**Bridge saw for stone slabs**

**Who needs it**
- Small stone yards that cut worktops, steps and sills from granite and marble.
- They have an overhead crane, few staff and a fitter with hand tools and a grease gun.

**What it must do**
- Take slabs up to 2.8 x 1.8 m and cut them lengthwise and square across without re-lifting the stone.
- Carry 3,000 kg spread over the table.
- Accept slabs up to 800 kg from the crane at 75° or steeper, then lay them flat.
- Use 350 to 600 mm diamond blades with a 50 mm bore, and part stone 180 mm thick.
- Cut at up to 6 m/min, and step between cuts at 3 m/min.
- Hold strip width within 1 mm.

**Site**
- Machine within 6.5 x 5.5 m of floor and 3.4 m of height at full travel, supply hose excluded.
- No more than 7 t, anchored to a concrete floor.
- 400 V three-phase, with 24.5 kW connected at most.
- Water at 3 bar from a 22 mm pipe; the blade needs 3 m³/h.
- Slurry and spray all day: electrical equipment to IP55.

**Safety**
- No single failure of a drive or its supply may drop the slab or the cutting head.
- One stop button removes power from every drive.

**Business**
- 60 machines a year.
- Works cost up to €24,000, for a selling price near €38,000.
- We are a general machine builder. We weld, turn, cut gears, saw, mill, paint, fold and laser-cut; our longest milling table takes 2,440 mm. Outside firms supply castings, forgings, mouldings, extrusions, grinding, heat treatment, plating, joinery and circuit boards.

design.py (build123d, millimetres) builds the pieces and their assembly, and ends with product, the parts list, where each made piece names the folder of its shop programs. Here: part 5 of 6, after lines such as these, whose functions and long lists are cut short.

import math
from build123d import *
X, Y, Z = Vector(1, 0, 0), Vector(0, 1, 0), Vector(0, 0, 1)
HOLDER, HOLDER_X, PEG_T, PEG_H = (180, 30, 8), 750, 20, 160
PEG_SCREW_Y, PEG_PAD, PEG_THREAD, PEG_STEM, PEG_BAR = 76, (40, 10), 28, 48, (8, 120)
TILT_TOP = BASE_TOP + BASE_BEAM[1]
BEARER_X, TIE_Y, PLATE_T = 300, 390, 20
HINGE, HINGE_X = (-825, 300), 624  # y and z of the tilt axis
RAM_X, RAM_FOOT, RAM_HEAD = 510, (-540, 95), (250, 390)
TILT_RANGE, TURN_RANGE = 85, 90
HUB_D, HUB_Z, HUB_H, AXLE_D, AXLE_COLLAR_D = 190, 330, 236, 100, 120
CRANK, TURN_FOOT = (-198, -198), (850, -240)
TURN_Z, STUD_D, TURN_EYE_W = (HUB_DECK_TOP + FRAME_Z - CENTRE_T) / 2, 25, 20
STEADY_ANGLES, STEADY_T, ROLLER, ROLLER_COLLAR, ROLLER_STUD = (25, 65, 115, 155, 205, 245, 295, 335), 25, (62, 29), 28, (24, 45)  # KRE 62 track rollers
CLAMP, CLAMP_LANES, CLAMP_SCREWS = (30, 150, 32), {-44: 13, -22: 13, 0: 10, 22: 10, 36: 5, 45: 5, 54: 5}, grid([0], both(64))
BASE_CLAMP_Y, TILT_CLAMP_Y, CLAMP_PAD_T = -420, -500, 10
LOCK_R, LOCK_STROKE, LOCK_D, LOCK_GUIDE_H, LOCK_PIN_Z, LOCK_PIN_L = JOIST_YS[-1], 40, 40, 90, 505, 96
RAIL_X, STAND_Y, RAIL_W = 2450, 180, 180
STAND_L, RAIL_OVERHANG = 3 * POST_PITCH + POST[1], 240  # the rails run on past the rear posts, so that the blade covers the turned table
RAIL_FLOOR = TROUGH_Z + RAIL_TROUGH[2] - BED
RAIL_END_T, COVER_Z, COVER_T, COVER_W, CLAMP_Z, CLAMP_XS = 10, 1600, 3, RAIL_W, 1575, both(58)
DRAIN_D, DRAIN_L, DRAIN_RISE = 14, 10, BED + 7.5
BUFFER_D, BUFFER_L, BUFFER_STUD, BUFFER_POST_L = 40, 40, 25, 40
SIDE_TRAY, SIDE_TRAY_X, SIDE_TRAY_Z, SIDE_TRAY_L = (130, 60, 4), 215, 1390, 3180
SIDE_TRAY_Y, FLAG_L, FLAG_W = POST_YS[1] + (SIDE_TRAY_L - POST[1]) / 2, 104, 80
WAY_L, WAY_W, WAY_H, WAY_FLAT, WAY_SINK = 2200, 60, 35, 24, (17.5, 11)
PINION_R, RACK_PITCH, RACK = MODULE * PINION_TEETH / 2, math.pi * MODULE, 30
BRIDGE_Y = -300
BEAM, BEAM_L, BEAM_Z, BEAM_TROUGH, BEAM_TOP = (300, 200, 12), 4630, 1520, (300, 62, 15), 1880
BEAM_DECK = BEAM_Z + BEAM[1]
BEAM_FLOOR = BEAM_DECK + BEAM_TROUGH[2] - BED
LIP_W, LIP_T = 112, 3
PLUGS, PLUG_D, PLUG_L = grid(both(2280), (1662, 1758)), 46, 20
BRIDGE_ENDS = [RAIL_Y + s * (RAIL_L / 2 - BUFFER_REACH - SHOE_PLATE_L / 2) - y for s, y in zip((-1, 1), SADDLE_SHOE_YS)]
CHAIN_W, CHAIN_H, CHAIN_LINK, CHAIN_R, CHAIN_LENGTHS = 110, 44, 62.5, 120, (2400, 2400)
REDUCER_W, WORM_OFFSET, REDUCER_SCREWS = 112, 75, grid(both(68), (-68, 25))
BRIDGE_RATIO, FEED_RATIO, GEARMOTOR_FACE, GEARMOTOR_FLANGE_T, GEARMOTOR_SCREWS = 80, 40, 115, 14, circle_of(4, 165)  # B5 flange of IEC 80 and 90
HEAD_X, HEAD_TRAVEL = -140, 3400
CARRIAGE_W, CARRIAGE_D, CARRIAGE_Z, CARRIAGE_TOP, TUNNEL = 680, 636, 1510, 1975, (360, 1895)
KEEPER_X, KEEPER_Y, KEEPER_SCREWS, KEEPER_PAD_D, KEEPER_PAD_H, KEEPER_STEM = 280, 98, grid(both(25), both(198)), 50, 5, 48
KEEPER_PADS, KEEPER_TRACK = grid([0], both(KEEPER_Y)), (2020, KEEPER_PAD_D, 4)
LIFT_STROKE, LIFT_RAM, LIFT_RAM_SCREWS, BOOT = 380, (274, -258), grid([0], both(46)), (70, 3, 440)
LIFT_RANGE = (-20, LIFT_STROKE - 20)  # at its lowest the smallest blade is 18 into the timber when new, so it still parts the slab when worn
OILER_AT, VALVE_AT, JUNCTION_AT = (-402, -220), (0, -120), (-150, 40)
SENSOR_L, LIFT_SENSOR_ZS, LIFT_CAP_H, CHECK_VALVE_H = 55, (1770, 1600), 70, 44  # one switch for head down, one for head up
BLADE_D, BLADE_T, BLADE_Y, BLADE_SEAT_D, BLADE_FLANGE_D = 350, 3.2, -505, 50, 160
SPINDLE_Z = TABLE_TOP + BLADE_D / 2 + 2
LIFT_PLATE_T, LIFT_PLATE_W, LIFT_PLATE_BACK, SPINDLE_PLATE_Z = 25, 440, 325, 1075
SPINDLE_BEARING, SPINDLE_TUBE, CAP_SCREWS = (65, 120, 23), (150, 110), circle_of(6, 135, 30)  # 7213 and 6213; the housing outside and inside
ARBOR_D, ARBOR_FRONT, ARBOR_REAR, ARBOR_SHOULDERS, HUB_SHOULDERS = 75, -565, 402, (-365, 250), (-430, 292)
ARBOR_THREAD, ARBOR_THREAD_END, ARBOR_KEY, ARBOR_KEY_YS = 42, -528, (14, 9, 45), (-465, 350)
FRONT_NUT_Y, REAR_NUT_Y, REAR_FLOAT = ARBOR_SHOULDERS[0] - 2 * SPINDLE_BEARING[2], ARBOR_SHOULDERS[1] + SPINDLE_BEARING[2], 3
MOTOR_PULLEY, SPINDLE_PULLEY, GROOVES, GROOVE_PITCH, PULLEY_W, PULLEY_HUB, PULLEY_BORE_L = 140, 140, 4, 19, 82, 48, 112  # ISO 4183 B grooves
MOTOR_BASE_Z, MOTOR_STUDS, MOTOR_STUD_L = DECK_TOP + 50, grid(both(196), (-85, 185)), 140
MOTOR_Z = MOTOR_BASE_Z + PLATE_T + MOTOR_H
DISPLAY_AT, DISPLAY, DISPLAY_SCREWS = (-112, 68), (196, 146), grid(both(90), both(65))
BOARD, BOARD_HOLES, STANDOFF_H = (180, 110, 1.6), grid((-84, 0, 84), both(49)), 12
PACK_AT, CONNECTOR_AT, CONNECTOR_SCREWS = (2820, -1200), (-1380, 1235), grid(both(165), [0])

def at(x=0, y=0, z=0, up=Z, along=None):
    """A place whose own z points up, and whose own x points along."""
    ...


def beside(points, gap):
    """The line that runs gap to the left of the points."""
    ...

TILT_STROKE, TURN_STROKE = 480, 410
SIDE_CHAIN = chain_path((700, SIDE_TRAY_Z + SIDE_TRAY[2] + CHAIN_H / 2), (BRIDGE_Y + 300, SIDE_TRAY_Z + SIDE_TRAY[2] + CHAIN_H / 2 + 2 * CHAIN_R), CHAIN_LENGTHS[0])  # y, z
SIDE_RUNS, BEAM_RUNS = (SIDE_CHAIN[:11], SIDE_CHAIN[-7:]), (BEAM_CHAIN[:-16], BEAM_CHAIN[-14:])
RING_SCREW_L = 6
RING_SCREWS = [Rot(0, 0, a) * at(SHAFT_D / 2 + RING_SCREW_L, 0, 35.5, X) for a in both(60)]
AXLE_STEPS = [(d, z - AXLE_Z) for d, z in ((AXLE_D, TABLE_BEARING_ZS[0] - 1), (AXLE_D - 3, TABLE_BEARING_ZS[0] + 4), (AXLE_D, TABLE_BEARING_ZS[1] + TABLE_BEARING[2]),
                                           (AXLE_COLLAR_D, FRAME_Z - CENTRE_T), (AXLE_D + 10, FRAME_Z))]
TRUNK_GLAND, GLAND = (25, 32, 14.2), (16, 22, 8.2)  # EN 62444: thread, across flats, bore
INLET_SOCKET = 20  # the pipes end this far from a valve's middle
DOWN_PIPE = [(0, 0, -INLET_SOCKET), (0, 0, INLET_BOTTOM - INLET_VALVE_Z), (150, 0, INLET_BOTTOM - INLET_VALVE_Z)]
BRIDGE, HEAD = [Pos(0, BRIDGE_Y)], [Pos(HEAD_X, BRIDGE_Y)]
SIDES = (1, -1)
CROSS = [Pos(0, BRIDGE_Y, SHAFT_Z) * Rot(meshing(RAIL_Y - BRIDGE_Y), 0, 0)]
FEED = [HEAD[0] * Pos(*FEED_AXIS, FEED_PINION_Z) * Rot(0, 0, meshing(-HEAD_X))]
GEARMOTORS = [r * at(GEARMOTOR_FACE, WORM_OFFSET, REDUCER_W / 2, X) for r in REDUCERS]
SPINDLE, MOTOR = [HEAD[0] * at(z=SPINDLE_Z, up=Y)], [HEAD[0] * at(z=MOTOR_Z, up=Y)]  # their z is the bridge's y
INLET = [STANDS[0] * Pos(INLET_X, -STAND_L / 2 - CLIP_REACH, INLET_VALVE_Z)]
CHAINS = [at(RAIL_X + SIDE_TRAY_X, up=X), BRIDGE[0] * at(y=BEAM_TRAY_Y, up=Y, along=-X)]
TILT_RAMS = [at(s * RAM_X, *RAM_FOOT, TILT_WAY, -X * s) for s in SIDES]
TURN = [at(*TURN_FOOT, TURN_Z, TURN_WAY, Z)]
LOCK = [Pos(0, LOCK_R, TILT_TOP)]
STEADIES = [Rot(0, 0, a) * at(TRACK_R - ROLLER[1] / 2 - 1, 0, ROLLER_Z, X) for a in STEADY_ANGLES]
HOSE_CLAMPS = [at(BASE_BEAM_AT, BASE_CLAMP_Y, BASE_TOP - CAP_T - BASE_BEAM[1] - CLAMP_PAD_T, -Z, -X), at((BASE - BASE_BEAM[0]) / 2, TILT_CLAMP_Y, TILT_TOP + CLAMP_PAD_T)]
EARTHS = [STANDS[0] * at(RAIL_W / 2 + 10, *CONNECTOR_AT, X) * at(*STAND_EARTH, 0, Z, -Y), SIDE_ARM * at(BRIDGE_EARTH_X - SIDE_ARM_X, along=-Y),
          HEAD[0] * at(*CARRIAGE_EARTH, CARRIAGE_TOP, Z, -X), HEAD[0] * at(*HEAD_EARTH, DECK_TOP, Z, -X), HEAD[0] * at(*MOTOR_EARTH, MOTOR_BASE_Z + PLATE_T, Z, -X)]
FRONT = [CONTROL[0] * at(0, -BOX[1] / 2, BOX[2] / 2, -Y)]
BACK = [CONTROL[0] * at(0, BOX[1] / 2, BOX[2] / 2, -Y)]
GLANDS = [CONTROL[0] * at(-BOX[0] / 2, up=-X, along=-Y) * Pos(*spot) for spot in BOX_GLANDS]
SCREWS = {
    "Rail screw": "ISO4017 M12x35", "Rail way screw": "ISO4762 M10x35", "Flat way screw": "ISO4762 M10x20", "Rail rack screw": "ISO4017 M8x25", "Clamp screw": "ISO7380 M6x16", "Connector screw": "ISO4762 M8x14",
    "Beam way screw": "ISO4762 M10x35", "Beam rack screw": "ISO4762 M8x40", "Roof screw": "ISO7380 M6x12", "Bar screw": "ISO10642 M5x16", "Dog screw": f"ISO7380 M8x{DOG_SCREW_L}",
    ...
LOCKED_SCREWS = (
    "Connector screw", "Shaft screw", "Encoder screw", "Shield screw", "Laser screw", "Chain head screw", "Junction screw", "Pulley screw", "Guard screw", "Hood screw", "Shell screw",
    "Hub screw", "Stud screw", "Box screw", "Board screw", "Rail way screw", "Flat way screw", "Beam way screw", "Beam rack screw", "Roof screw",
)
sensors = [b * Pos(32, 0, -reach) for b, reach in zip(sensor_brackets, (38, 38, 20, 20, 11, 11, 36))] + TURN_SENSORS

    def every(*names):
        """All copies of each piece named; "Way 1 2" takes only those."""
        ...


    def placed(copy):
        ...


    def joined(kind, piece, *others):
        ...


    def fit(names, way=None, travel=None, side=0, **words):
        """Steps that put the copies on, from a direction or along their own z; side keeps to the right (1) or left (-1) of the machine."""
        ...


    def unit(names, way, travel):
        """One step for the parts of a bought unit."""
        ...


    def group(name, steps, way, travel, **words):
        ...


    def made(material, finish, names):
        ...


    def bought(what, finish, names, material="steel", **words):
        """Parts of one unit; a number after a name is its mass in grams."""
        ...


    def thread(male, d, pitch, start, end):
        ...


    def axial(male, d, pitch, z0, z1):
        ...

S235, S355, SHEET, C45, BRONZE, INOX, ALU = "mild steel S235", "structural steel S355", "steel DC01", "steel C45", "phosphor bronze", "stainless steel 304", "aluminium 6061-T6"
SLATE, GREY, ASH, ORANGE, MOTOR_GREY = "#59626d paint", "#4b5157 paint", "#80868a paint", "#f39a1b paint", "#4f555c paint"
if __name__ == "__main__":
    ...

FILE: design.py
    reducer_threads = [thread(False, 10, 1.5, (GEARMOTOR_FACE, WORM_OFFSET + u, REDUCER_W / 2 + v), (GEARMOTOR_FACE - GEARMOTOR_FLANGE_T, WORM_OFFSET + u, REDUCER_W / 2 + v)) for u, v in GEARMOTOR_SCREWS]
    BRIDGE_GEAR, FEED_GEAR = (f"worm reducer size 075, {ratio}:1, hollow shaft 30" for ratio in (BRIDGE_RATIO, FEED_RATIO))
    BLADE_MOTOR, PACK_NAME = "brake motor IEC 180M B3, 18.5 kW 400 V 1470 rpm, spring-applied brake 100 N m, IP55", "hydraulic power pack 400 V 2.2 kW, 12 MPa, 50 l, four solenoid valves with 24 V 8 W coils"
    SIDE_CHAIN_NAME, BEAM_CHAIN_NAME = (f"drag chain {CHAIN_W} x {CHAIN_H}, R{CHAIN_R}, {length} long, with strain-relief combs" for length in CHAIN_LENGTHS)
    LIFT_CYLINDER, LOCK_CYLINDER = f"hydraulic cylinder 50/28 x {LIFT_STROKE}, single-acting pull, flange, with pilot-operated check valve on its cap", f"hydraulic cylinder 40/22 x {LOCK_STROKE}, flange, with IP67 end switch"
    TILT_CYLINDER, TURN_CYLINDER = f"hydraulic cylinder 90/50 x {TILT_STROKE} with double counterbalance valve and bushed eyes", f"hydraulic cylinder 50/28 x {TURN_STROKE}, with 40 of cushion at each end"
    BELT_L = round(2 * (MOTOR_Z - SPINDLE_Z) + math.pi * (MOTOR_PULLEY + SPINDLE_PULLEY) / 2, -1)
    ROLLER_NAME, FLANGE_UNIT = "stud-type track roller bearing KRE 62 PP, sealed, with eccentric collar", "flange bearing unit UCFL 206, sealed"
    screw_orders = {name: size + " with thread lock" * (name in LOCKED_SCREWS) for name, size in SCREWS.items()}

    pieces = {
        **made(S235, SLATE, "Stand foot, Stand post, Stand beam, Stand sill, Knee gusset, Foot gusset, Rail pad, Shelf, Tray bracket, Side tray, Connector plate"),
        **made(S235, GREY, "Splash panel, Limit flag, Rail foot, Rail web, Rail rib, Rail trough, Rail trough extension, Rail end, Cover clamp, Beam, Beam trough, Beam trough extension, Keeper track, Beam face, Beam band, "
                           "Beam flange, Stop lug, Buffer post, Saddle inner, Saddle outer, Shoe plate, Cover skid, Encoder post, Saddle lid, Saddle end, Beam tray, Tray end, Side chain arm, Box foot, Box frame"),
        **made(SHEET, GREY, "Way roof, Box shell, Box lid, Box ledge"),
        **made(SHEET, "#6f757c paint", "Splash shield, Shield rim"),
        **made(S235, ORANGE, "Dog, Pedestal, Pedestal plate, Sensor bracket, Carriage top, Carriage side, Carriage wall, Carriage ledge, Carriage sole, Column guide, Shaft hanger, Keeper, "
                             "Oiler plate, Chain arm, Chain pad, Spindle plate, Spindle skirt, Motor deck, Motor base, Spindle tube, Spindle sole, Spindle cradle, Fascia bulkhead, Hood post"),
        **made(SHEET, ORANGE, "Guard back, Guard cover, Guard end, Fascia, Fascia lid, Hood back, Hood roof, Hood front, Hood boss, Boss lid"),
        **made(S235, "black paint", "Rod boot"),
        **made(S235, ASH, "Base foot, Base post, Base cap, Hub deck, Hub, Hub cap, Turn bracket, Turn stud, Clamp pad, Stop gusset, Lock deck, Lock guide, Long edge, Short edge, Inner joist, "
                          "Outer joist, Nogging, Centre plate, Axle, Seat pad, Deck sheet, Peg holder, Holder back"),
        **made(S355, ASH, "Base beam, Hinge cheek, Foot cheek, Tilt side, Tilt bearer, Tilt tie, Head cheek, Hinge lug, Turn stop, Steady post, Track quarter, Slab peg"),
        **made(S355, "steel", "Torque tube"),
        **made(S235, "zinc steel", "Plummer block, Shaft washer, Pulley washer, Peg screw, Limit collar"),
        **made(SHEET, "steel", "Shoe shim"),
        **made(C45, "steel", "Way, Flat way, Rail rack, Beam rack, Pinion, Spindle pulley"),
        **made(C45, ORANGE, "Seal cap, Inner flange, Outer flange"),
        **made("alloy steel 42CrMo4", "steel", "Arbor, Hinge pin, Lock pin, Index seat"),
        **made("hardened shaft steel", "steel", "Journal, Drive stub, Idle stub, Feed shaft"),
        **made("hardened shaft steel", "chrome", "Column"),
        **made("cast iron", "cast iron", "Shoe, Flat shoe, Motor pulley"),
        **made(BRONZE, "bronze", "Column bush, Hinge bush, Keeper pad"),
        **made("brass C360", "brass", "Oil plug"),
        **made(ALU, "aluminium", "Dog bar, Badge, Panel"),
        **made(INOX, "stainless steel", "Water pipe, Pipe clip"),
        **made(INOX, SLATE, "Inlet pipe, Down pipe"),
        **made("oak", "oak", "Slat"),
        **made("FR4", "green", "Board"),
        # Screws in the spray are stainless.
        **{name: {"bought": size} for name, size in screw_orders.items()},
        **{name: {"bought": screw_orders[name], "material": "stainless steel", "finish": "stainless steel"} for name in ("Hood screw", "Shell screw", "Clip screw", "Collar screw", "Bar screw")},
        "Flange dowel": {"bought": "ISO2338 12x40"}, "Sole dowel": {"bought": "ISO2338 12x40"}, "Peg bar": {"bought": "ISO2338 8x120"}, "Flange pin": {"bought": "ISO2338 6x20"}, "Bearing washer": {"bought": "ISO7089 M12"}, "Standoff": {"bought": "STANDOFF M3x12"},
        "Rod nut": {"bought": "ISO7040 M20"}, "Motor nut": {"bought": "ISO7040 M12"}, "Chain foot nut": {"bought": "ISO7040 M6"},
        "Stud nut": {"bought": "ISO4032 M16"}, "Stop nut": {"bought": "ISO4032 M16"}, "Pad nut": {"bought": "ISO4035 M20"}, "Button seal": {"bought": "ORING 23x1.5"},
        **bought("spring pin ISO 8752 10 x 45", "blackened steel", "Spring pin"),
        **bought("thick washer DIN 7349, 8.4 x 21 x 4", "zinc steel", "Reducer washer"),
        **bought("serrated lock washer DIN 6798 A 8.4", "zinc steel", "Earth lock washer"),
        **bought("bonded sealing washer M8, 8.7 x 14 x 1", "zinc steel", "Sealing washer"),
        **bought("screw plug DIN 910 M14 x 1.5 with sealing ring", "zinc steel", "Drain plug", threads=axial(True, DRAIN_D, 1.5, 0, -DRAIN_L)),
        **bought("grease nipple DIN 71412 A M6 x 1", "zinc steel", "Grease nipple", threads=axial(True, 6, 1, 0, -5.5)),
        **bought("sintered bronze bush ISO 2795 30 x 38 x 30, oil-impregnated", "bronze", "Shaft bush", "sintered bronze"),
        **bought(FLANGE_UNIT, MOTOR_GREY, "Flange bearing 700", "cast iron"),
        **bought(FLANGE_UNIT, "steel", "Flange bearing ring 230", threads=[thread(False, 6, 1, *((p * Pos(0, 0, z)).position for z in (1, -RING_SCREW_L))) for p in RING_SCREWS]),
        **bought(ROLLER_NAME, "steel", "Roller stud 400", threads=axial(True, ROLLER_STUD[0], 1.5, 2 - STEADY_T, -ROLLER_STUD[1])), **bought(ROLLER_NAME, "steel", "Steady roller 420"),
        **bought("thin nut ISO 8675 M24 x 1.5", "zinc steel", "Roller nut", threads=axial(False, ROLLER_STUD[0], 1.5, 0, 12)),
        **bought(f"sealing lip {LIP_W} x {LIP_T}, rubber on fabric", "black rubber", "Slot lip 1900", "rubber NBR"),
        **bought("lock nut M18 x 1", "chrome", "Switch nut", "brass", threads=axial(False, 18, 1, 0, 4)),
        **bought("ring terminal DIN 46234, M8, 6 mm2", "brass", "Earth lug", "copper"),
        **bought("oil tube fitting M6 x 1, for 4 mm tube", "brass", "Oil fitting", "brass", threads=axial(True, 6, 1, 0, -8)),
        **bought("seven-way hose clamp", "black plastic", "Hose clamp", "PP"),
        **bought("EPDM foam gasket 8 x 7, self-adhesive", "black rubber", "Box gasket", "foam"),
        **bought("hose coupling, 22 mm press socket", "stainless steel", "Hose coupling", "stainless steel"),
        **bought("two-way jet manifold, 22 mm press socket", "stainless steel", "Jet splitter", "stainless steel"),
        **bought(f"stud bolt DIN 976 M16 x {MOTOR_STUD_L}", "zinc steel", "Motor stud", threads=axial(True, 16, 2, 0, MOTOR_STUD_L)),
        **bought("flange screw DIN 6921 M8 x 35, A2", "stainless steel", "Slat screw", "stainless steel", threads=axial(True, 8, 1.25, 0, -35)),
        **bought("parallel key DIN 6885 A 8 x 7 x 45", "steel", "Shaft key"),
        **bought("parallel key DIN 6885 A 14 x 9 x 45", "steel", "Arbor key"),
        **bought("shaft nut KMK 13, with locking insert", "steel", "Arbor locknut", threads=axial(False, SPINDLE_BEARING[0], 2, 0, 12)),
        **bought("shaft nut KMK 20, with locking insert", "steel", "Axle locknut", threads=axial(False, 100, 2, 0, 18)),
        **bought("hexagon nut M42 x 2, left hand", "zinc steel", "Blade nut", threads=axial(False, 42, 2, 0, 24)),
        **bought("angular contact ball bearing 7213 BECB, matched back to back", "steel", "Front bearing inner 530, Front bearing outer 470"),
        **bought("ball bearing 6213-2RS", "steel", "Rear bearing inner 520, Rear bearing outer 470"),
        **bought("taper roller bearing 32020 X", "steel", "Table bearing cone 1250, Table bearing cup 650"),
        **bought("shaft seal DIN 3760 70 x 90 x 10", "black rubber", "Spindle seal", "rubber NBR"),
        **bought("shaft seal DIN 3760 120 x 150 x 12", "black rubber", "Hub seal", "rubber NBR"),
        **bought("shaft seal G 30 x 40 x 4", "black rubber", "Hanger seal", "rubber NBR"),
        **bought("rod wiper 70 x 82 x 7", "black rubber", "Column wiper", "rubber NBR"),
        **bought("rubber buffer 40 x 40 with M10 x 25 stud", "black rubber", "Buffer 90", "rubber NR", threads=axial(True, 10, 1.5, 0, -BUFFER_STUD)),
        **bought(f"cover belt {COVER_W} x {COVER_T}, rubber on fabric, cut 15 over length", "#1f5a3c plastic", "Way cover 3000", "rubber NBR"),
        **bought(f"banded V-belt, {GROOVES} ribs BX, {BELT_L:.0f} long", "black rubber", "Belt 2900", "rubber CR"),
        **bought(f"diamond saw blade {BLADE_D} x 50", "#b9b4ab paint", "Blade 2400"),
        **bought(BLADE_MOTOR, MOTOR_GREY, "Blade motor 150000", "cast iron"),
        **bought(BLADE_MOTOR, "steel", "Blade rotor 48000", threads=axial(False, 16, 2, 110, 74)),
        **bought("brake motor IEC 80 B5, 0.55 kW 400 V 1400 rpm, IP55", MOTOR_GREY, "Bridge motor 10500, Bridge rotor 3200", "aluminium"),
        **bought("motor IEC 90S B5, 1.1 kW 400 V 1400 rpm, IP55", "#a8703c paint", "Feed motor 10500, Feed rotor 4500", "aluminium"),
        **bought(BRIDGE_GEAR, MOTOR_GREY, "Bridge reducer 5200", "aluminium", threads=reducer_threads),
        **bought(BRIDGE_GEAR, "bronze", "Bridge worm wheel 2700, Bridge worm 1100"),
        **bought(FEED_GEAR, "#a8703c paint", "Feed reducer 5200", "aluminium", threads=reducer_threads),
        **bought(FEED_GEAR, "bronze", "Feed worm wheel 2700, Feed worm 1100"),
        **bought("hollow-shaft encoder 24 V, 2500 pulses, bore 30, with clamp ring and spring torque arm", "black paint", "Encoder 350, Encoder disc 150", "aluminium"),
        **bought("inductive limit switch M18, 24 V", "chrome", "Limit switch 70", "brass", threads=axial(True, 18, 1, 0, SENSOR_L)),
        **bought("line laser 24 V 100 mW on a swivel foot", "black paint", "Laser 350", "aluminium"),
        **bought(LIFT_CYLINDER, MOTOR_GREY, "Lift barrel 5500, Check valve 800"),
        **bought(LIFT_CYLINDER, "chrome", "Lift rod 2950", threads=axial(True, 20, 2.5, -15, -LIFT_PLATE_T - 28)),
        **bought(TILT_CYLINDER, "black paint", "Tilt barrel 22000"), **bought(TILT_CYLINDER, "chrome", "Tilt rod 13500"),
        **bought(TURN_CYLINDER, "black paint", "Turn barrel 5000"), **bought(TURN_CYLINDER, "chrome", "Turn rod 3600"),
        **bought(LOCK_CYLINDER, "black paint", "Lock barrel 2300"),
        **bought(LOCK_CYLINDER, "chrome", "Lock rod 560", threads=axial(True, 16, 2, LOCK_PIN_Z - TILT_TOP, LOCK_PIN_Z - TILT_TOP + 22)),
        **bought("hydraulic manifold with one-way throttle", "zinc steel", "Throttle block 1900"),
        **bought("hand oil pump 0.4 l", ORANGE, "Oiler 900", "aluminium"),
        **bought("terminal box IP66", GREY, "Junction box 900", "aluminium"),
        **bought("connector box IP66 with keyed sockets", GREY, "Connector box 3500", "aluminium"),
        **bought(SIDE_CHAIN_NAME, "black plastic", "Side chain foot 900, Side chain head 550", "PA6-GF30"),
        **bought(BEAM_CHAIN_NAME, "black plastic", "Beam chain foot 1900, Beam chain head 1200", "PA6-GF30"),
        **bought("cable gland M25, 9 to 17 mm", "black plastic", "Trunk gland 14", "PA6", threads=axial(True, TRUNK_GLAND[0], 1.5, 0, -12)),
        **bought("gland nut M25 x 1.5", "black plastic", "Trunk gland nut 4", "PA6", threads=axial(False, TRUNK_GLAND[0], 1.5, 0, 6)),
        **bought("cable gland M16, 4.5 to 10 mm", "black plastic", "Gland 8", "PA6", threads=axial(True, GLAND[0], 1.5, 0, -12)),
        **bought("gland nut M16 x 1.5", "black plastic", "Gland nut 2", "PA6", threads=axial(False, GLAND[0], 1.5, 0, 6)),
        **bought("PLC with 7 inch touch panel and RS-485, 24 V 6 W", "#23262a plastic", "Display 600", "ABS"), **bought("PLC with 7 inch touch panel and RS-485, 24 V 6 W", "#8fa0a8 plastic", "Screen 60", "glass"),
        **bought("push button 22 mm, 24 V, IP65", "#23262a plastic", "Button 30", "PA6", threads=axial(True, 22, 1, 0, -16)),
        **bought("push button 22 mm, 24 V, break contact, IP65", "#b3202a plastic", "Off button 30", "PA6", threads=axial(True, 22, 1, 0, -16)),
        **bought("emergency stop button 22 mm, 24 V, two break contacts, IP65", "#d8283a plastic", "Stop button 60", "PA6", threads=axial(True, 22, 1, 0, -16)),
        **bought("ring nut M22 x 1", "black plastic", "Button nut 3", "PA6", threads=axial(False, 22, 1, 0, 8)),
        **bought(PACK_NAME, "#5c7463 paint", "Tank 30000"), **bought(PACK_NAME, MOTOR_GREY, "Pump motor 30000"),
        **bought(PACK_NAME, "#2d6fb3 paint", "Valve stack 18000"), **bought(PACK_NAME, "chrome", "Gauge 250"),
        **bought("ball valve 22 mm, press ends", "stainless steel", "Ball valve 380", "stainless steel"), **bought("ball valve 22 mm, press ends", "#c8323c plastic", "Valve handle 40", "PA6"),
        **bought("solenoid water valve 24 V 8 W, 22 mm press inlet, hose coupling at the outlet", "brass", "Water valve 750", "brass"),
    }

    # The arbor's M42 is cut left-handed, so that the drag of the cut can't loosen its nut, and the flange's pin guards it against the brake; it is listed without its hand
    cut_threads = {
        "Arbor": axial(True, ARBOR_THREAD, 2, ARBOR_FRONT, ARBOR_THREAD_END - 5) + axial(True, SPINDLE_BEARING[0], 2, HUB_SHOULDERS[0], FRONT_NUT_Y - 1) + axial(True, SPINDLE_BEARING[0], 2, HUB_SHOULDERS[1], REAR_NUT_Y + 1),
        "Axle": axial(True, AXLE_D, 2, 0, AXLE_STEPS[0][1]), "Oil plug": axial(True, 12, 1.75, -PLUG_L, -5), "Peg screw": axial(True, 20, 2.5, -PEG_THREAD, -6), "Keeper pad": axial(True, 20, 2.5, -KEEPER_STEM, -6),
        "Beam": [thread(False, 12, 1.75, *((x, -BEAM[0] / 2 + y, z - BEAM_Z - BEAM[1] / 2) for y in (0, BEAM[2]))) for x, z in PLUGS if z < BEAM_DECK],
        **{name: [thread(False, 12, 1.75, *((x, -BEAM[0] / 2 + y, z - BEAM_DECK) for y in (0, BEAM_TROUGH[2]))) for x, z in PLUGS if z > BEAM_DECK and x * side > 0]
           for name, side in zip(("Beam trough", "Beam trough extension"), SIDES)},
        "Slab peg": [thread(False, 20, 2.5, (0, PEG_SCREW_Y, PEG_T), (0, PEG_SCREW_Y, 0))], "Keeper": [thread(False, 20, 2.5, (*spot, PLATE_T), (*spot, 0)) for spot in KEEPER_PADS],
    }
    for name, threads in cut_threads.items():
        pieces[name]["threads"] = threads

    bodies = {
        "frame": [],
        "bridge": every("Beam", "Beam trough", "Beam trough extension", "Keeper track", "Beam face", "Beam band", "Beam flange", "Stop lug", "Drain plug 5 6", "Way 3 4 5 6", "Beam way screw", "Beam rack", "Beam rack screw", "Way roof", "Roof screw", "Slot lip", "Badge",
                        "Dog bar", "Bar screw", "Dog", "Dog screw", "Oil plug", "Buffer post 5 6", "Buffer 5 6", "Saddle inner", "Saddle outer", "Shoe plate", "Saddle lid", "Saddle end", "Shoe 1 2",
                        "Flat shoe", "Shoe shim 1 2 3 4", "Cover skid", "Encoder post", "Flange bearing", "Bearing washer", "Bearing screw",
                        "Shoe screw 1 2 3 4 5 6 7 8", "Flange screw", "Flange dowel", "Plummer block", "Plummer screw", "Shaft bush 1 2 3 4", "Pedestal 1", "Pedestal plate 1", "Reducer washer 1 2 3 4", "Reducer screw 1 2 3 4",
                        "Gearmotor screw 1 2 3 4", "Bridge reducer", "Bridge motor", "Encoder", "Encoder screw", "Splash shield", "Shield rim", "Shield screw", "Laser", "Laser screw", "Beam tray",
                        "Tray end", "Tray screw", "Side chain arm", "Chain head screw 1 2", "Side chain head", "Beam chain foot", "Chain foot screw 3 4", "Chain foot nut 3 4",
                        "Sensor bracket 1 2", "Limit switch 1 2", "Switch nut 1 2", "Earth lug 2", "Earth lock washer 2", "Earth screw 2", "Box foot", "Box screw", "Box ledge", "Box gasket",
                        "Trunk gland", "Trunk gland nut", "Gland", "Gland nut", "Box shell", "Box lid", "Box frame", "Panel", "Panel screw", "Display", "Screen", "Display screw", "Button", "Off button", "Stop button", "Button seal", "Button nut", "Standoff", "Board", "Board screw"),
        "cross shaft": every("Torque tube", "Journal", "Drive stub", "Idle stub", "Spring pin", "Shaft key 1 2 3", "Pinion 1 2", "Pinion screw 1 2", "Shaft washer 1", "Shaft screw 1",
                             "Bridge worm wheel", "Encoder disc", "Flange bearing ring", "Ring screw"),
        "bridge rotor": every("Bridge rotor", "Bridge worm"),
        "carriage": every("Carriage top", "Carriage side", "Carriage wall", "Carriage ledge", "Carriage sole", "Column guide", "Column bush", "Column wiper", "Shaft hanger", "Shaft bush 5", "Hanger seal", "Shoe 3 4 5 6", "Shoe shim 5 6 7 8",
                          "Shoe screw 9 10 11 12 13 14 15 16", "Keeper", "Keeper pad", "Keeper screw", "Pedestal 2", "Pedestal plate 2", "Reducer washer 5 6 7 8", "Reducer screw 5 6 7 8", "Gearmotor screw 5 6 7 8", "Feed reducer", "Feed motor",
                          "Oiler plate", "Oiler", "Oiler screw", "Check valve", "Throttle block", "Valve screw", "Junction box", "Junction screw", "Chain arm", "Chain pad", "Chain head screw 3 4", "Beam chain head", "Lift barrel", "Barrel screw",
                          "Sensor bracket 3 4 5 6", "Limit switch 3 4 5 6", "Switch nut 3 4 5 6", "Oil fitting", "Pad nut", "Earth lug 3", "Earth lock washer 3", "Earth screw 3"),
        "feed shaft": every("Feed shaft", "Shaft key 4 5", "Pinion 3", "Pinion screw 3", "Shaft washer 2", "Shaft screw 2", "Feed worm wheel"),
        "feed rotor": every("Feed rotor", "Feed worm"),
        "head": every("Lift rod", "Rod nut", "Rod boot", "Column", "Column screw", "Spindle plate", "Spindle skirt", "Motor deck", "Motor stud", "Stud nut", "Motor base", "Blade motor", "Motor screw", "Belt",
                      "Spindle sole", "Spindle cradle", "Sole screw", "Sole dowel", "Grease nipple 8 9", "Seal cap", "Cap screw", "Spindle seal", "Spindle tube", "Front bearing outer", "Rear bearing outer", "Guard back", "Guard screw",
                      "Guard cover", "Guard end", "Cover screw", "Fascia", "Fascia bulkhead", "Fascia lid", "Fascia screw", "Hood back", "Hood screw", "Hood roof", "Hood front", "Hood boss", "Boss lid",
                      "Hood post", "Shell screw", "Water pipe", "Pipe clip 1 2", "Clip screw 1 2", "Limit collar", "Collar screw", "Motor nut", "Hose coupling 2", "Jet splitter", "Earth lug 4 5", "Earth lock washer 4 5", "Earth screw 4 5"),
        "spindle": every("Arbor", "Front bearing inner", "Rear bearing inner", "Arbor locknut", "Arbor key 1 2", "Inner flange", "Blade", "Outer flange", "Flange pin", "Blade nut", "Spindle pulley", "Pulley washer 1", "Pulley screw 1"),
        "blade rotor": every("Blade rotor", "Arbor key 3", "Motor pulley", "Pulley washer 2", "Pulley screw 2"),
        "tilting frame": every("Tilt side", "Tilt bearer", "Tilt tie", "Head cheek", "Hinge lug", "Hinge bush", "Hinge pin 5 6", "Pin screw 9 10 11 12", "Grease nipple 5 6 7", "Hub deck", "Hub", "Hub cap", "Hub screw", "Hub seal",
                               "Table bearing cup", "Turn bracket", "Turn stud 1", "Shaft washer 3", "Stud screw 1", "Steady post", "Roller stud", "Lock deck", "Lock guide", "Lock barrel", "Lock screw",
                               "Roller nut", "Turn stop", "Stop gusset", "Limit switch 8 9", "Switch nut 8 9", "Stop screw", "Stop nut", "Clamp pad 2", "Hose clamp 2", "Hose clamp screw 3 4"),
        "right barrel": ["Tilt barrel-1"], "right rod": ["Tilt rod-1"], "left barrel": ["Tilt barrel-2"], "left rod": ["Tilt rod-2"],
        "turn barrel": ["Turn barrel-1"], "turn rod": ["Turn rod-1"],
        **{f"steady {k}": [roller] for k, roller in enumerate(every("Steady roller"), 1)},
        "lock pin": every("Lock rod", "Lock pin"),
        "table": every("Long edge", "Short edge", "Inner joist", "Outer joist", "Nogging", "Centre plate", "Axle", "Table bearing cone", "Axle locknut", "Turn stud 2", "Shaft washer 4", "Stud screw 2",
                       "Track quarter", "Seat pad", "Index seat", "Seat screw", "Deck sheet", "Slat", "Slat screw", "Peg holder", "Holder back"),
    }

    # MAG fillet welds on the frames, TIG on the sheet covers
    welds = {
        "Stand post": "Stand foot, Stand beam, Stand sill, Knee gusset, Foot gusset, Splash panel, Shelf 1, Tray bracket, Pipe clip 3 4", "Knee gusset": "Stand beam, Stand sill", "Foot gusset": "Stand foot",
        "Rail pad": "Stand post, Stand beam", "Stand beam": "Shelf 2, Connector plate", "Side tray": "Tray bracket",
        "Rail foot": "Rail web, Rail rib", "Rail web": "Rail rib, Limit flag", "Rail trough": "Rail trough extension, Rail web, Rail rib, Rail end", "Rail trough extension": "Rail web, Rail rib, Rail end", "Buffer post": "Rail end, Stop lug",
        "Beam": "Beam trough, Beam trough extension, Keeper track, Beam face, Beam flange, Stop lug", "Beam trough": "Beam trough extension, Beam face, Beam flange", "Beam trough extension": "Beam face, Beam flange", "Beam face": "Beam band",
        "Saddle inner": "Shoe plate, Cover skid, Saddle lid, Saddle end", "Saddle outer": "Shoe plate, Cover skid, Encoder post, Saddle lid, Saddle end, Pedestal 1, Side chain arm, Sensor bracket 1 2", "Pedestal": "Pedestal plate",
        "Splash shield": "Shield rim", "Beam tray": "Tray end",
        "Carriage top": "Carriage side, Carriage wall, Column guide, Shaft hanger, Pedestal 2, Oiler plate, Chain arm", "Carriage side": "Carriage wall, Carriage ledge, Carriage sole, Sensor bracket 3 4 5 6",
        "Carriage wall": "Carriage ledge, Carriage sole", "Carriage ledge": "Column guide", "Chain arm": "Chain pad",
        "Spindle plate": "Spindle skirt, Rod boot", "Spindle cradle": "Spindle tube, Spindle sole", "Guard cover": "Guard end", "Fascia": "Fascia bulkhead, Fascia lid, Pipe clip 1 2", "Hood front": "Hood roof, Hood boss, Hood post", "Hood boss": "Boss lid",
        "Base post": "Base foot, Base cap, Base beam, Hinge cheek", "Base beam": "Foot cheek, Clamp pad, Sensor bracket 7", "Stop gusset": "Tilt side, Turn stop",
        "Tilt side": "Tilt side, Tilt bearer, Tilt tie, Hinge lug, Turn bracket, Steady post, Turn stop, Clamp pad", "Tilt bearer": "Tilt tie, Hub deck, Lock deck", "Tilt tie": "Head cheek", "Hub deck": "Hub",
        "Lock deck": "Lock guide", "Turn bracket": "Turn stud 1",
        "Long edge": "Short edge, Nogging, Holder back, Deck sheet", "Peg holder": "Holder back, Long edge", "Short edge": "Inner joist, Outer joist", "Inner joist": "Nogging, Centre plate, Track quarter", "Outer joist": "Nogging, Track quarter, Seat pad",
        "Deck sheet": "Inner joist, Outer joist, Short edge", "Nogging": "Seat pad", "Track quarter": "Track quarter", "Centre plate": "Axle, Turn stud 2", "Box shell": "Box foot, Box lid, Box frame", "Box frame": "Box ledge",
    }
    presses = {
        "Shaft bush": "Plummer block, Shaft hanger", "Column guide": "Column bush, Column wiper", "Hinge lug": "Hinge bush", "Flange dowel": "Saddle inner", "Sole dowel": "Spindle plate", "Peg bar": "Peg screw", "Flange pin": "Outer flange", "Spring pin": "Torque tube",
        "Seal cap": "Spindle seal", "Shaft hanger": "Hanger seal", "Arbor": "Front bearing inner, Rear bearing inner", "Hub": "Table bearing cup, Hub seal", "Box shell": "Standoff",
    }
    joins = [j for kind, pairs in (("weld", welds), ("press", presses)) for piece, others in pairs.items() for j in joined(kind, piece, *others.split(", "))]
    joins += joined("glue", "Badge", "Way roof") + joined("glue", "Screen", "Display") + joined("glue", "Box gasket", "Box ledge") + joined("glue", "Slot lip", "Way roof")
    joins += joined("clamp", "Encoder disc", "Idle stub") + joined("rests", "Slab peg", "Shelf")
    joins += joined("crimp", "Ball valve", "Inlet pipe", "Down pipe") + joined("crimp", "Water valve", "Down pipe")
    joins += joined("crimp", "Hose coupling", "Inlet pipe", "Water pipe") + joined("crimp", "Jet splitter", "Water pipe")

    def hinge(name, on, moves, place, **words):
        return {"name": name, "type": "hinge", "on": on, "moves": moves, "at": list(place.position), "axis": list(Plane(place).z_dir), **words}

    def slide(name, on, moves, place, **words):
        return {**hinge(name, on, moves, place, **words), "type": "slide"}

    bridge_range = [y - BRIDGE_Y for y in BRIDGE_ENDS]
    feed_range = [-HEAD_X + s * HEAD_TRAVEL / 2 for s in (-1, 1)]
    parked = {"lift": LIFT_RANGE[1], "bridge": bridge_range[1], "turn": 0, "lock": 0}
    joints = [
        # The bridge lies on its ways by its weight. The blade covers the whole table, also when that is turned.
        slide("bridge", "frame", "bridge", at(0, BRIDGE_Y, RAIL_FLOOR + WAY_H, Y), range=bridge_range, lifts_off=True),
        hinge("cross shaft", "bridge", "cross shaft", CROSS[0] * at(up=X)),
        hinge("bridge rotor", "bridge", "bridge rotor", GEARMOTORS[0]),
        slide("feed", "bridge", "carriage", HEAD[0] * at(z=BEAM_FLOOR + WAY_H, up=X), range=feed_range),
        hinge("feed shaft", "carriage", "feed shaft", FEED[0]),
        hinge("feed rotor", "carriage", "feed rotor", GEARMOTORS[1]),
        slide("lift", "carriage", "head", HEAD[0] * at(z=CARRIAGE_Z), range=list(LIFT_RANGE)),
        hinge("blade", "head", "spindle", SPINDLE[0] * Pos(0, 0, BLADE_Y)),
        hinge("blade rotor", "head", "blade rotor", MOTOR[0]),
        hinge("tilt", "frame", "tilting frame", at(0, *HINGE, X), range=[0, TILT_RANGE], after=parked),
        *(j for side, ram in zip(("right", "left"), TILT_RAMS) for j in (hinge(side + " barrel", "frame", side + " barrel", ram * at(up=X)), slide(side + " rod", side + " barrel", side + " rod", ram))),
        slide("lock", "tilting frame", "lock pin", LOCK[0], range=[-LOCK_STROKE, 0]),
        hinge("turn", "tilting frame", "table", at(z=TILT_TOP), range=[0, TURN_RANGE], after={"tilt": 0, "lock": -LOCK_STROKE, "lift": LIFT_RANGE[1]}),
        hinge("turn barrel", "tilting frame", "turn barrel", TURN[0] * at(up=X)),
        slide("turn rod", "turn barrel", "turn rod", TURN[0]),
        *(hinge(f"steady {k}", "tilting frame", f"steady {k}", place) for k, place in enumerate(STEADIES, 1)),
    ]

    def stand(name, side, extras):
        first = [fit("Stand foot", Z, side=side), fit("Stand post", Z, 100, side), fit("Stand sill, Stand beam", X * side, 300, side), fit("Knee gusset", X * side, 300, side),
                 fit("Foot gusset", Y, 200, side), fit("Rail pad", Z, 100, side)]
        rail = [fit("Rail foot", Z, side=side), fit("Rail web", Z, side=side), fit("Rail rib", -X * side, side=side), fit("Limit flag", X, side=side), fit("Rail trough, Rail trough extension", Z, side=side),
                fit("Rail end", travel=50, side=side), fit("Buffer post 1 2 3 4", travel=30, side=side), fit("Rail rack", Z, 150, side), fit("Sealing washer", side=side), fit("Rail rack screw", side=side)]
        bolts = [{"put": [copy], "path": [[0, 0, 45], [math.copysign(40, x - side * RAIL_X), 0, 0], [0, -100, 0], [0, 0, 300]]} for copy in every("Rail screw") for x in [placed(copy)[0].position.X] if x * side > 0]
        return [*group(name + " stand", first + extras, Z, 200), *group(name + " rail", rail, Z, 300), *bolts, *fit("Drain plug 1 2 3 4", side=side),
                *fit("Way 1 2, Flat way", Z, 150, side), *fit("Rail way screw, Flat way screw", travel=100, side=side), *fit("Buffer 1 2 3 4", travel=40, side=side)]

    def saddle(name, side, extras):
        return group(name + " saddle", [fit("Saddle inner", side=side), fit("Shoe plate, Cover skid, Saddle end", X * side, 250, side), fit("Saddle outer", X * side, side=side), fit("Saddle lid", Z, 150, side),
                                        *extras, fit("Shoe shim 1 2 3 4", -Z, 100, side), fit("Shoe 1 2, Flat shoe", -Z, 100, side), fit("Shoe screw 1 2 3 4 5 6 7 8", travel=90, side=side)], X * side, 500)

    table_unit = [
        *group("base", [fit("Base foot"), fit("Base post", Z), fit("Base beam", Z, 200), fit("Base cap"), fit("Hinge cheek", -Y), fit("Foot cheek", Y, 250),
                        fit("Clamp pad 1"), fit("Sensor bracket 7", -Y), fit("Hose clamp 1"), fit("Hose clamp screw 1 2"), fit("Limit switch 7"), fit("Switch nut 7", travel=40)], Z, 100),
        *group("tilting frame", [fit("Tilt side"), fit("Tilt bearer, Tilt tie"), fit("Head cheek, Hinge lug", Z, 200), fit("Hub deck, Lock deck, Turn bracket"), fit("Hub"),
                                 fit("Lock guide, Turn stud 1, Clamp pad 2"), fit("Steady post, Turn stop, Stop gusset", Z), fit("Hinge bush", X), fit("Grease nipple 7"),
                                 *(unit(f"Roller stud {k}, Steady roller {k}", Plane(place).z_dir, 60) for k, place in enumerate(STEADIES, 1)), fit("Roller nut", travel=30),
                                 fit("Limit switch 8 9"), fit("Switch nut 8 9", travel=50),
                                 fit("Stop nut"), fit("Stop screw"), fit("Hose clamp 2"), fit("Hose clamp screw 3 4"),
                                 unit("Table bearing cup 1, Table bearing cone 1", -Z, 120), unit("Table bearing cup 2, Table bearing cone 2", Z, 80), fit("Hub seal", Z, 40),
                                 unit("Lock barrel, Lock rod", -Z, 260), fit("Lock screw", travel=150), fit("Lock pin", Z, 120)], Z, 300),
        *(s for k in (1, 2) for s in unit(f"Tilt barrel {k}, Tilt rod {k}", Z, 600)),
        *fit("Hinge pin", -1, 76), *fit("Pin screw"), *fit("Grease nipple 1 2 3 4 5 6"),
        *unit("Turn barrel, Turn rod", Z, 150), *fit("Shaft washer 3"), *fit("Stud screw 1"),
        *group("table", [fit("Long edge", Z), fit("Short edge", Z), fit("Inner joist, Outer joist"), fit("Nogging"), fit("Centre plate, Track quarter, Seat pad", -Z), fit("Axle", -Z, 60), fit("Turn stud 2"),
                         fit("Holder back", -Y), fit("Peg holder", -Y), fit("Deck sheet"), fit("Index seat", -Z), fit("Seat screw")], Z, 400),
        *fit("Axle locknut", travel=100), *fit("Hub cap", -Z), *fit("Hub screw"), *fit("Shaft washer 4"), *fit("Stud screw 2"),
        *fit("Slat"), *fit("Slat screw", travel=80),
    ]
    order = [
        *stand("right", 1, [fit("Shelf", -X), fit("Tray bracket, Connector plate", X), fit("Side tray"), fit("Pipe clip 3 4", -Y)]),
        *stand("left", -1, [fit("Splash panel")]),

        *group("bridge", [
            fit("Beam"), fit("Beam trough, Beam trough extension, Keeper track"), fit("Beam face"), fit("Beam band"), fit("Beam flange"), fit("Stop lug", Y), fit("Buffer post 5 6", travel=30), fit("Oil plug, Drain plug 5 6"), fit("Buffer 5 6", travel=40),
            fit("Way 3 4 5 6", Z, 160), fit("Beam way screw", travel=140), fit("Beam rack", Z, 160), fit("Beam rack screw", travel=140),
            group("dog bar", [fit("Dog bar"), fit("Dog 1", -X, 900), fit("Dog 2", X, 1200)], -Y, 60), fit("Bar screw, Dog screw"),
            group("cross shaft", [fit("Torque tube 2"), fit("Journal 1", -X, 80), fit("Journal 2", X, 80),
                                  *(group(f"plummer {k}", [fit(f"Plummer block {k}"), fit(f"Shaft bush {k}")], X * s, 120) for k, s in ((2, -1), (3, 1))),
                                  fit("Torque tube 1", -X, 80), fit("Torque tube 3", X, 80), fit("Drive stub", X, 80), fit("Idle stub", -X, 80), fit("Spring pin"),
                                  *(group(f"plummer {k}", [fit(f"Plummer block {k}"), fit(f"Shaft bush {k}")], X * s, 500) for k, s in ((1, -1), (4, 1)))], X, 5000),
            fit("Plummer screw"), fit("Shaft key 1 3"), fit("Pinion 1", X, 420), fit("Pinion 2", -X, 350), fit("Pinion screw 1 2"),
            saddle("right", 1, [fit("Pedestal 1", X), fit("Pedestal plate 1", X), fit("Side chain arm, Sensor bracket 1 2", X)]), saddle("left", -1, [fit("Encoder post")]),
            fit("Flange dowel"), fit("Flange screw"), fit("Shaft key 2"), unit("Bridge reducer, Bridge worm wheel, Bridge worm", X, 160), fit("Reducer washer 1 2 3 4"), fit("Reducer screw 1 2 3 4"), fit("Shaft washer 1"), fit("Shaft screw 1"),
            unit("Bridge motor, Bridge rotor", -Y, 70), fit("Gearmotor screw 1 2 3 4", travel=350), unit("Flange bearing, Flange bearing ring", -X, 120),
            fit("Bearing washer"), fit("Bearing screw, Ring screw"), unit("Encoder, Encoder disc", -X, 80), fit("Encoder screw", travel=60),
            fit("Limit switch 1 2"), fit("Switch nut 1 2", travel=40), fit("Earth lug 2"), fit("Earth lock washer 2"), fit("Earth screw 2"),
        ], Z, 900),
        *({"put": [copy], "in_place": "threaded"} for copy in every("Way cover")), *fit("Cover clamp"), *fit("Clamp screw"),
        *fit("Laser", travel=30), *fit("Laser screw"),
        *group("splash shield", [fit("Splash shield"), fit("Shield rim")], X, 60), *fit("Shield screw", travel=200),

        *group("carriage", [
            fit("Carriage top"), fit("Carriage side", -Z, 50), fit("Column guide", Z, 620), fit("Shaft hanger", Z, 220), fit("Carriage ledge", -Z, 330), fit("Carriage sole", -Z, 50), fit("Carriage wall"),
            fit("Pedestal 2", Z, 100), fit("Oiler plate, Chain arm", Z), fit("Pedestal plate 2, Chain pad", Z, 160), fit("Sensor bracket 3", X), fit("Sensor bracket 4", -X), fit("Sensor bracket 5 6", -Y),
            fit("Column bush", travel=110), fit("Column wiper"), fit("Shaft bush 5", -Z, 350), fit("Hanger seal", -Z, 350), fit("Shoe shim 5 6 7 8", -Z, 330), fit("Shoe 3 4 5 6", -Z, 330), fit("Shoe screw 9 10 11 12 13 14 15 16", travel=320),
            group("feed shaft", [fit("Feed shaft"), fit("Shaft key 4"), fit("Pinion 3", -Z), fit("Pinion screw 3")], -Z, 700), fit("Shaft key 5"),
            unit("Feed reducer, Feed worm wheel, Feed worm", Z, 160), fit("Reducer washer 5 6 7 8"), fit("Reducer screw 5 6 7 8"), fit("Shaft washer 2"), fit("Shaft screw 2"), unit("Feed motor, Feed rotor", Y, 260),
            fit("Gearmotor screw 5 6 7 8", travel=350), fit("Oiler, Throttle block, Junction box"), fit("Oiler screw, Valve screw, Junction screw", travel=70),
            fit("Limit switch 3 4 5 6"), fit("Switch nut 3 4 5 6", travel=55), fit("Oil fitting"), fit("Earth lug 3"), fit("Earth lock washer 3"), fit("Earth screw 3"),
        ], Z, 900),
        *(s for k, pads in ((1, "1 2"), (2, "3 4")) for s in group(f"keeper {k}", [fit(f"Keeper {k}"), fit("Keeper pad " + pads), fit("Pad nut " + pads, travel=35)], -Z, 60)), *fit("Keeper screw"),
        *({"put": [copy], "path": [[1150, 0, 0], [0, 0, 300]]} for copy in every("Way roof 3 4")), *fit("Way roof 1 2 5 6", Z, 300), *fit("Roof screw", travel=170), *fit("Badge"),
        *({"put": [copy], "in_place": "threaded"} for copy in every("Slot lip")),
        *(s for k in (1, 2) for s in unit(f"Lift barrel {k}, Check valve {k}, Lift rod {k}", Z, 1100)), *fit("Barrel screw", travel=100), *fit("Column", Z, 1100),
        *group("spindle plate", [fit("Spindle plate"), fit("Spindle skirt", -Z), fit("Rod boot", Z, 50),
                                 group("spindle", [fit("Spindle tube"), fit("Spindle cradle", Z), fit("Spindle sole"), fit("Arbor", -Y, 850),
                                                   unit("Front bearing inner 1, Front bearing outer 1", -Y, 240), unit("Front bearing inner 2, Front bearing outer 2", -Y, 240),
                                                   unit("Rear bearing inner, Rear bearing outer", Y, 200), fit("Arbor locknut", travel=200), fit("Arbor key 1 2"),
                                                   *(group(f"seal cap {k}", [fit(f"Seal cap {k}"), fit(f"Spindle seal {k}", travel=50), fit(f"Grease nipple {7 + k}")], Y * s, 200) for k, s in ((1, -1), (2, 1))),
                                                   fit("Cap screw")], -Z, 250), fit("Sole screw", travel=180), fit("Sole dowel", Z)], -Z, 490),
        *fit("Rod nut", travel=40), *fit("Motor deck"), *fit("Column screw"), *fit("Earth lug 4"), *fit("Earth lock washer 4"), *fit("Earth screw 4"), *fit("Motor stud", Z), *fit("Stud nut 1 2 3 4", travel=100),
        *group("blade motor", [fit("Motor base"), unit("Blade motor, Blade rotor", Z, 50), fit("Motor nut 1 2", -X, 180), fit("Motor nut 3 4", X, 120), fit("Motor screw")], Z, 100), *fit("Stud nut 5 6 7 8", travel=55),
        *fit("Earth lug 5"), *fit("Earth lock washer 5"), *fit("Earth screw 5"),
        *fit("Arbor key 3"), *fit("Guard back", Y, 120), *fit("Guard screw"), *fit("Spindle pulley, Motor pulley"), *fit("Pulley washer", travel=30), *fit("Pulley screw"),
        {"put": ["Belt-1"], "in_place": "wound"}, *group("belt guard", [fit("Guard cover"), fit("Guard end 1", -Z), fit("Guard end 2")], Y, 130), *fit("Cover screw"),
        *group("fascia", [fit("Fascia"), fit("Fascia bulkhead 1", -Z), fit("Fascia bulkhead 2", Z, 430), fit("Fascia lid"), fit("Pipe clip 1 2", X)], -Y, 200), *fit("Fascia screw", travel=220),
        *fit("Limit collar", -Y), *fit("Water pipe", Z, 1200), *fit("Clip screw 1 2, Collar screw"), *fit("Hose coupling 2, Jet splitter"),
        *fit("Hood back", travel=120), *fit("Hood screw"), *fit("Inner flange", -Y, 150), *fit("Blade", -Y, 80), *group("outer flange", [fit("Outer flange"), fit("Flange pin")], -Y, 80), *fit("Blade nut", travel=50),
        *group("hood", [fit("Hood front"), fit("Hood roof, Hood post", Y), fit("Hood boss"), fit("Boss lid")], -Y, 120), *fit("Shell screw"),

        *group("beam tray", [fit("Beam tray"), fit("Tray end 1"), fit("Tray end 2", -X)], Y, 400), *fit("Tray screw"),
        *unit("Side chain foot, Side chain head", Z, 300), {"put": every("Beam chain foot", "Beam chain head"), "path": [[0, 0, 85], [0, 400, 0]]},
        *fit("Chain foot screw", travel=30), *fit("Chain foot nut"), *fit("Chain head screw", travel=80),
        *group("control box", [fit("Box foot"), fit("Box shell"), fit("Box lid"), group("box front", [fit("Box frame"), fit("Box ledge", -1), fit("Box gasket")], Plane(FRONT[0]).z_dir, 30),
                               fit("Trunk gland, Gland"),
                               [{"put": [nut], "path": [list(Plane(GLANDS[0]).z_dir * -80), list(Plane(FRONT[0]).z_dir * 200)]} for nut in every("Trunk gland nut", "Gland nut")],
                               fit("Standoff"), fit("Board", travel=160), fit("Board screw")], Z, 100), *fit("Box screw", travel=30),
        *group("panel", [fit("Panel"), unit("Display, Screen", Plane(FRONT[0]).z_dir, 60), fit("Display screw"), fit("Button seal"), fit("Button, Off button, Stop button"), fit("Button nut", travel=50)],
               Plane(FRONT[0]).z_dir, 80), *fit("Panel screw"),
        *fit("Connector box"), *fit("Connector screw"), *fit("Earth lug 1"), *fit("Earth lock washer 1"), *fit("Earth screw 1"), *unit("Tank, Pump motor, Valve stack, Gauge", X, 500),
        *fit("Down pipe", -Z, 240), *fit("Clip screw 3 4"), *unit("Ball valve, Valve handle", Z, 60), *fit("Inlet pipe", Z, 60), *fit("Hose coupling 1"), *fit("Water valve", travel=60),

        *group("table unit", [table_unit], -Y, 3300),
        *(s for k in (1, 2) for s in group(f"peg {k}", [fit(f"Slab peg {k}"), fit(f"Peg screw {k}"), fit(f"Peg bar {k}")], Z, 30)),
    ]

    couples = [
        {"follows": "cross shaft", "drive": "bridge", "ratio": -math.degrees(1 / PINION_R), "between": ["Pinion-1", "Rail rack-1"]},
        {"follows": "cross shaft", "drive": "bridge", "ratio": -math.degrees(1 / PINION_R), "between": ["Pinion-2", "Rail rack-2"]},
        {"follows": "bridge rotor", "drive": "cross shaft", "ratio": BRIDGE_RATIO, "between": ["Bridge worm-1", "Bridge worm wheel-1"], "unit": True},
        {"follows": "feed shaft", "drive": "feed", "ratio": -math.degrees(1 / PINION_R), "between": ["Pinion-3", "Beam rack-1"]},
        {"follows": "feed rotor", "drive": "feed shaft", "ratio": FEED_RATIO, "between": ["Feed worm-1", "Feed worm wheel-1"], "unit": True},
        {"follows": "blade rotor", "drive": "blade", "between": ["Motor pulley-1", "Spindle pulley-1"], "belt": "Belt-1"},
    ]
    loops = [{"between": [side + " rod", "tilting frame"], "at": [s * RAM_X, *RAM_HEAD], "axis": [1, 0, 0]} for side, s in zip(("right", "left"), SIDES)]
    loops += [{"between": ["turn rod", "table"], "at": [*CRANK, TURN_Z], "axis": [0, 0, 1]}]
    stops = [
        {"joint": "bridge", "at": bridge_range[0], "between": ["Shoe plate-1", "Buffer-2"]}, {"joint": "bridge", "at": bridge_range[1], "between": ["Shoe plate-2", "Buffer-1"]},
        {"joint": "feed", "at": feed_range[0], "between": ["Carriage side-2", "Buffer-6"]}, {"joint": "feed", "at": feed_range[1], "between": ["Carriage side-1", "Buffer-5"]},
        *({"joint": "lift", "at": z, "between": ["Lift rod-1", "Lift barrel-1"]} for z in LIFT_RANGE),
        *({"joint": "lock", "at": z, "between": ["Lock rod-1", "Lock barrel-1"]} for z in (-LOCK_STROKE, 0)),
        {"joint": "tilt", "at": 0, "between": ["Tilt side-3", "Base cap-1"]},
        {"joint": "turn", "at": 0, "between": ["Index seat-2", "Stop screw-1"]}, {"joint": "turn", "at": TURN_RANGE, "between": ["Index seat-1", "Stop screw-2"]},
    ]

    # The bridge's motor gives 3.75 N m at 1400 rpm and its worm passes on 60 %: 180 N m, on a reducer rated 190. The feed's gives 7.5 N m, and 73 %: 219 N m, on one rated 220.
    # The blade motor gives 120 N m at 1470 rpm, and the belt passes on 96 % at 1:1: the rim runs at 27 m/s on a 350 blade, 35 on a 450 for granite, and 46 on a 600 for marble.
    # The pack gives 12 MPa to the tilt cylinders, and 8 MPa through a reducing valve to lift, turn and lock. The tilt's figure holds for the flat table, where the load is greatest.
    # The lift only pulls. The head sinks by its own 6.7 kN, which holds the blade in the cut and is too little to rock the bridge on its shoes.
    drives = [
        {"joint": "bridge", "by": ["Bridge motor-1", "Bridge rotor-1"], "rated": 6000, "peak": 9000, "speed": 55, "brake": True},
        {"joint": "feed", "by": ["Feed motor-1", "Feed rotor-1"], "rated": 6000, "peak": 9000, "speed": 110},
        {"joint": "lift", "by": ["Lift barrel-1", "Lift rod-1"], "rated": 21000, "peak": 21000, "speed": 20, "brake": True},
        {"joint": "blade", "by": ["Blade motor-1", "Blade rotor-1"], "rated": 115, "peak": 245, "speed": 8820, "brake": True},
        {"joint": "tilt", "by": ["Tilt barrel-1", "Tilt rod-1"], "rated": 39000, "peak": 39000, "speed": 2, "brake": True},
        {"joint": "turn", "by": ["Turn barrel-1", "Turn rod-1"], "rated": 1150, "peak": 1700, "speed": 6},
        {"joint": "lock", "by": ["Lock barrel-1", "Lock rod-1"], "rated": 4400, "peak": 7000, "speed": 40},
    ]

    def spot(place, x=0, y=0, z=0):
        return tuple((place * Pos(x, y, z)).position)

    # The ties that hold cables and hoses to a body every 300 are left out
    def run(body, *corners):
        """A stretch that is clipped to one body: straight from corner to corner, with room for its bends."""
        return body, [Vector(c) for c in corners]

    def cable(d, *runs, finish="black rubber", radius=0):
        """Between two runs the cable hangs free. Its bends have the radius, or four diameters."""
        through = []
        for body, corners in runs:
            legs = [b - a for a, b in zip(corners, corners[1:])]
            need = [0, *(max(4 * d, 30, radius) * math.tan(math.radians(u.get_angle(v)) / 2) + d for u, v in zip(legs, legs[1:])), 0]
            for k, leg in enumerate(legs):
                share, way = min(1, leg.length / (need[k] + need[k + 1] + 1e-6)), leg.normalized()
                ends = [corners[k] + way * need[k] * share, corners[k + 1] - way * need[k + 1] * share]
                through += [[body, [round(v, 1) for v in p], [round(v, 3) for v in way]] for p in ends[:1 + ((ends[1] - ends[0]).length > 1)]]
        return {"d": d, "finish": finish, "through": through}

    def lane(chain, points, across, up):
        return [spot(chain, u, v, across) for u, v in beside(points, up)]

    def over_side_chain(across, up):
        """From the mouth of the side tray, round the chain's loop and out of its moving end."""
        foot, loop, head = lane(CHAINS[0], SIDE_RUNS[0], across, up), lane(CHAINS[0], SIDE_CHAIN, across, up), lane(CHAINS[0], SIDE_RUNS[1], across, up)
        x, _, z = head[-1]
        return [(x, tray_mouth, foot[0][2]), foot[-1], *loop[len(foot):-len(head) - 8]], [head[0], (x, -115, z), (x, -115, 1905 + up)]

    def over_beam_chain(across, up):
        """From above the right saddle down into the beam's tray, round the loop and on to the carriage."""
        foot, head = lane(CHAINS[1], BEAM_RUNS[0], across, up), lane(CHAINS[1], BEAM_RUNS[1], across, up)
        _, y, z = foot[0]
        return [(RAIL_X + 30, y, z + 115), (2250, y, z + 100), (1950, y, z), foot[0], *foot[-8:]], head

    def to_carriage(d, start, side_lane, beam_lane, onward, *more, **words):
        (tray, saddle), (beam, carriage) = over_side_chain(*side_lane), over_beam_chain(*beam_lane)
        x, y, z = tray[0]
        return cable(d, run("frame", *start, (x, y - 90, z), *tray), run("bridge", *saddle, *beam), run("carriage", *carriage, (onward[0][0], *carriage[-1][1:]), *onward[1:]), *more, **words)

    def into_box(k, end):
        """In at a gland, and on to a point inside the box."""
        return spot(GLANDS[k], z=110), spot(GLANDS[k], z=-50), *end

    def to_terminal(x, side, reach=40):
        """Into the board's terminal at x, on its upper (1) or lower (-1) edge."""
        return [spot(BACK[0], x, side * (BOARD[1] / 2 + out), STANDOFF_H + 7) for out in (reach, -3)]

    def plc(x, y, out=95):
        """Into the PLC's back."""
        return [spot(FRONT[0], DISPLAY_AT[0] + x, DISPLAY_AT[1] + y, z) for z in (-out, -37)]

    def to_plc(k):
        return into_box(k, plc(12 * k - 50, -20))

    def over_floor(k, y, d=13):
        """From the valve stack along the right stand, round its end and in under the table's base from behind, as far as y."""
        port, out, back, near = (PACK_AT[0] + 70, PACK_AT[1] - 55 - 20 * k, 475), PACK_AT[0] + 270 + 14 * k, floor_run[1] + 14 * k, floor_run[0] - 14 * k
        return [port, (out, port[1], port[2]), (out, port[1], d / 2), (out, back, d / 2), (near, back, d / 2), (near, y, d / 2)]

    def across_tilt(lane):
        """From the floor through the base's clamp, round a loop that gives the tilt its slack, and through the clamp on the tilting frame."""
        y = BASE_CLAMP_Y + lane
        lower, upper = (lambda x, clamp=clamp, s=s: spot(clamp, s * x, lane, CLAMP[2] / 2) for clamp, s in zip(HOSE_CLAMPS, (-1, 1)))
        return [(480, y, 7), lower(-110), lower(120), (1075, y, 170), (1060, y - 40, 400)], [upper(150), upper(-100)]

    def to_tilting_frame(d, start, k, onward, *more):
        lane = list(CLAMP_LANES)[k]
        base, frame = across_tilt(lane)
        return cable(d, run("frame", *start(BASE_CLAMP_Y + lane), *base), run("tilting frame", *frame, *onward), *more, radius=6 * d + 20)

    def ram_port(ram, size, ports, upper, out=0):
        bore, _, length, eye, _ = size
        return spot(ram, *(ports * (0.6 * bore + 16 + out) + Z * (length - 2.2 * eye - 40 if upper else 2.4 * eye)))

    def to_lock(k, z):
        """Over the tilting frame, and down to the lock cylinder's side."""
        x, y = 560 + 20 * k, TILT_CLAMP_Y + list(CLAMP_LANES)[k]
        return [(x - 50, y, 475), (x - 50, 290 + 12 * k, 475), (110 + 20 * k, 290 + 12 * k, 475), (110 + 20 * k, 470, 475), (110 + 20 * k, 470, TILT_TOP + z), spot(LOCK[0], 110 + 20 * k, 0, z), spot(LOCK[0], 28, 0, z)]

    def to_turn_foot(k):
        """The clamp leads this hose past the turn cylinder's foot: it comes back in a wide loop, over its neighbour and the hinge lug."""
        x, y, wide = 470, TILT_CLAMP_Y + list(CLAMP_LANES)[k], 240
        return [(x, y, TURN_Z), (x, y - wide, TURN_Z), (x + wide / 2, y - wide, TURN_Z)]

    def switch_lead(k, y):
        """From the connector box down to the floor, and beside the hoses in under the table's base, as far as y."""
        out, back, near, lane = 2740 - 8 * k, floor_run[1] - 12 - 8 * k, floor_run[0] + 12 + 8 * k, box_y + 15 * k
        return [*outlet(15 * k), (2600, lane, 900), (2600, lane, 2.5), (out, lane + 100, 2.5), (out, back, 2.5), (near, back, 2.5), (near, y, 2.5)]

    def to_turn_switch(k, x, y):
        """Over the tilting frame, round the stop's gusset and up to a switch."""
        end = tail(k + 2, 60)
        return [(x, TILT_CLAMP_Y + list(CLAMP_LANES)[k], 475), (x, y, 475), (end[0], y, 475), end, tail(k + 2)]

    def earth(k, out=0):
        return spot(EARTHS[k], 24 + out, 0, 3.5)

    def tail(k, out=0):
        return spot(sensors[k], z=SENSOR_L + 12 + out)

    tray_mouth, floor_run = STAND_Y + SIDE_TRAY_Y - SIDE_TRAY_L / 2, (300, STAND_Y + STAND_L / 2 + 200)
    box_x, box_y, box_z = RAIL_X + RAIL_W / 2 + 10, STAND_Y + CONNECTOR_AT[0], CONNECTOR_AT[1]
    socket = lambda x, z: [(box_x + x, box_y + 150, box_z + z), (box_x + x, box_y + 240, box_z + z)]
    outlet = lambda y: [(box_x + 55, box_y + y, box_z - 75), (box_x + 55, box_y + y, box_z - 200)]
    junction = lambda x, side, out=0: (HEAD_X + JUNCTION_AT[0] + x, BRIDGE_Y + JUNCTION_AT[1] + side * (55 + out), CARRIAGE_TOP + 22)
    head = lambda x, y, z: (HEAD_X + x, BRIDGE_Y + y, z)
    trunk, command, bridge_motor, signal = over_side_chain(-40, 0), over_side_chain(-40, -12), over_side_chain(22, 8), over_beam_chain(-40, 0)
    side_earth, beam_earth, green_yellow = over_side_chain(-40, 11), over_beam_chain(-40, 10), "#9bb52a plastic"
    water_out = spot(INLET[0], DOWN_PIPE[-1][0] + INLET_SOCKET + 42, 0, DOWN_PIPE[-1][2])
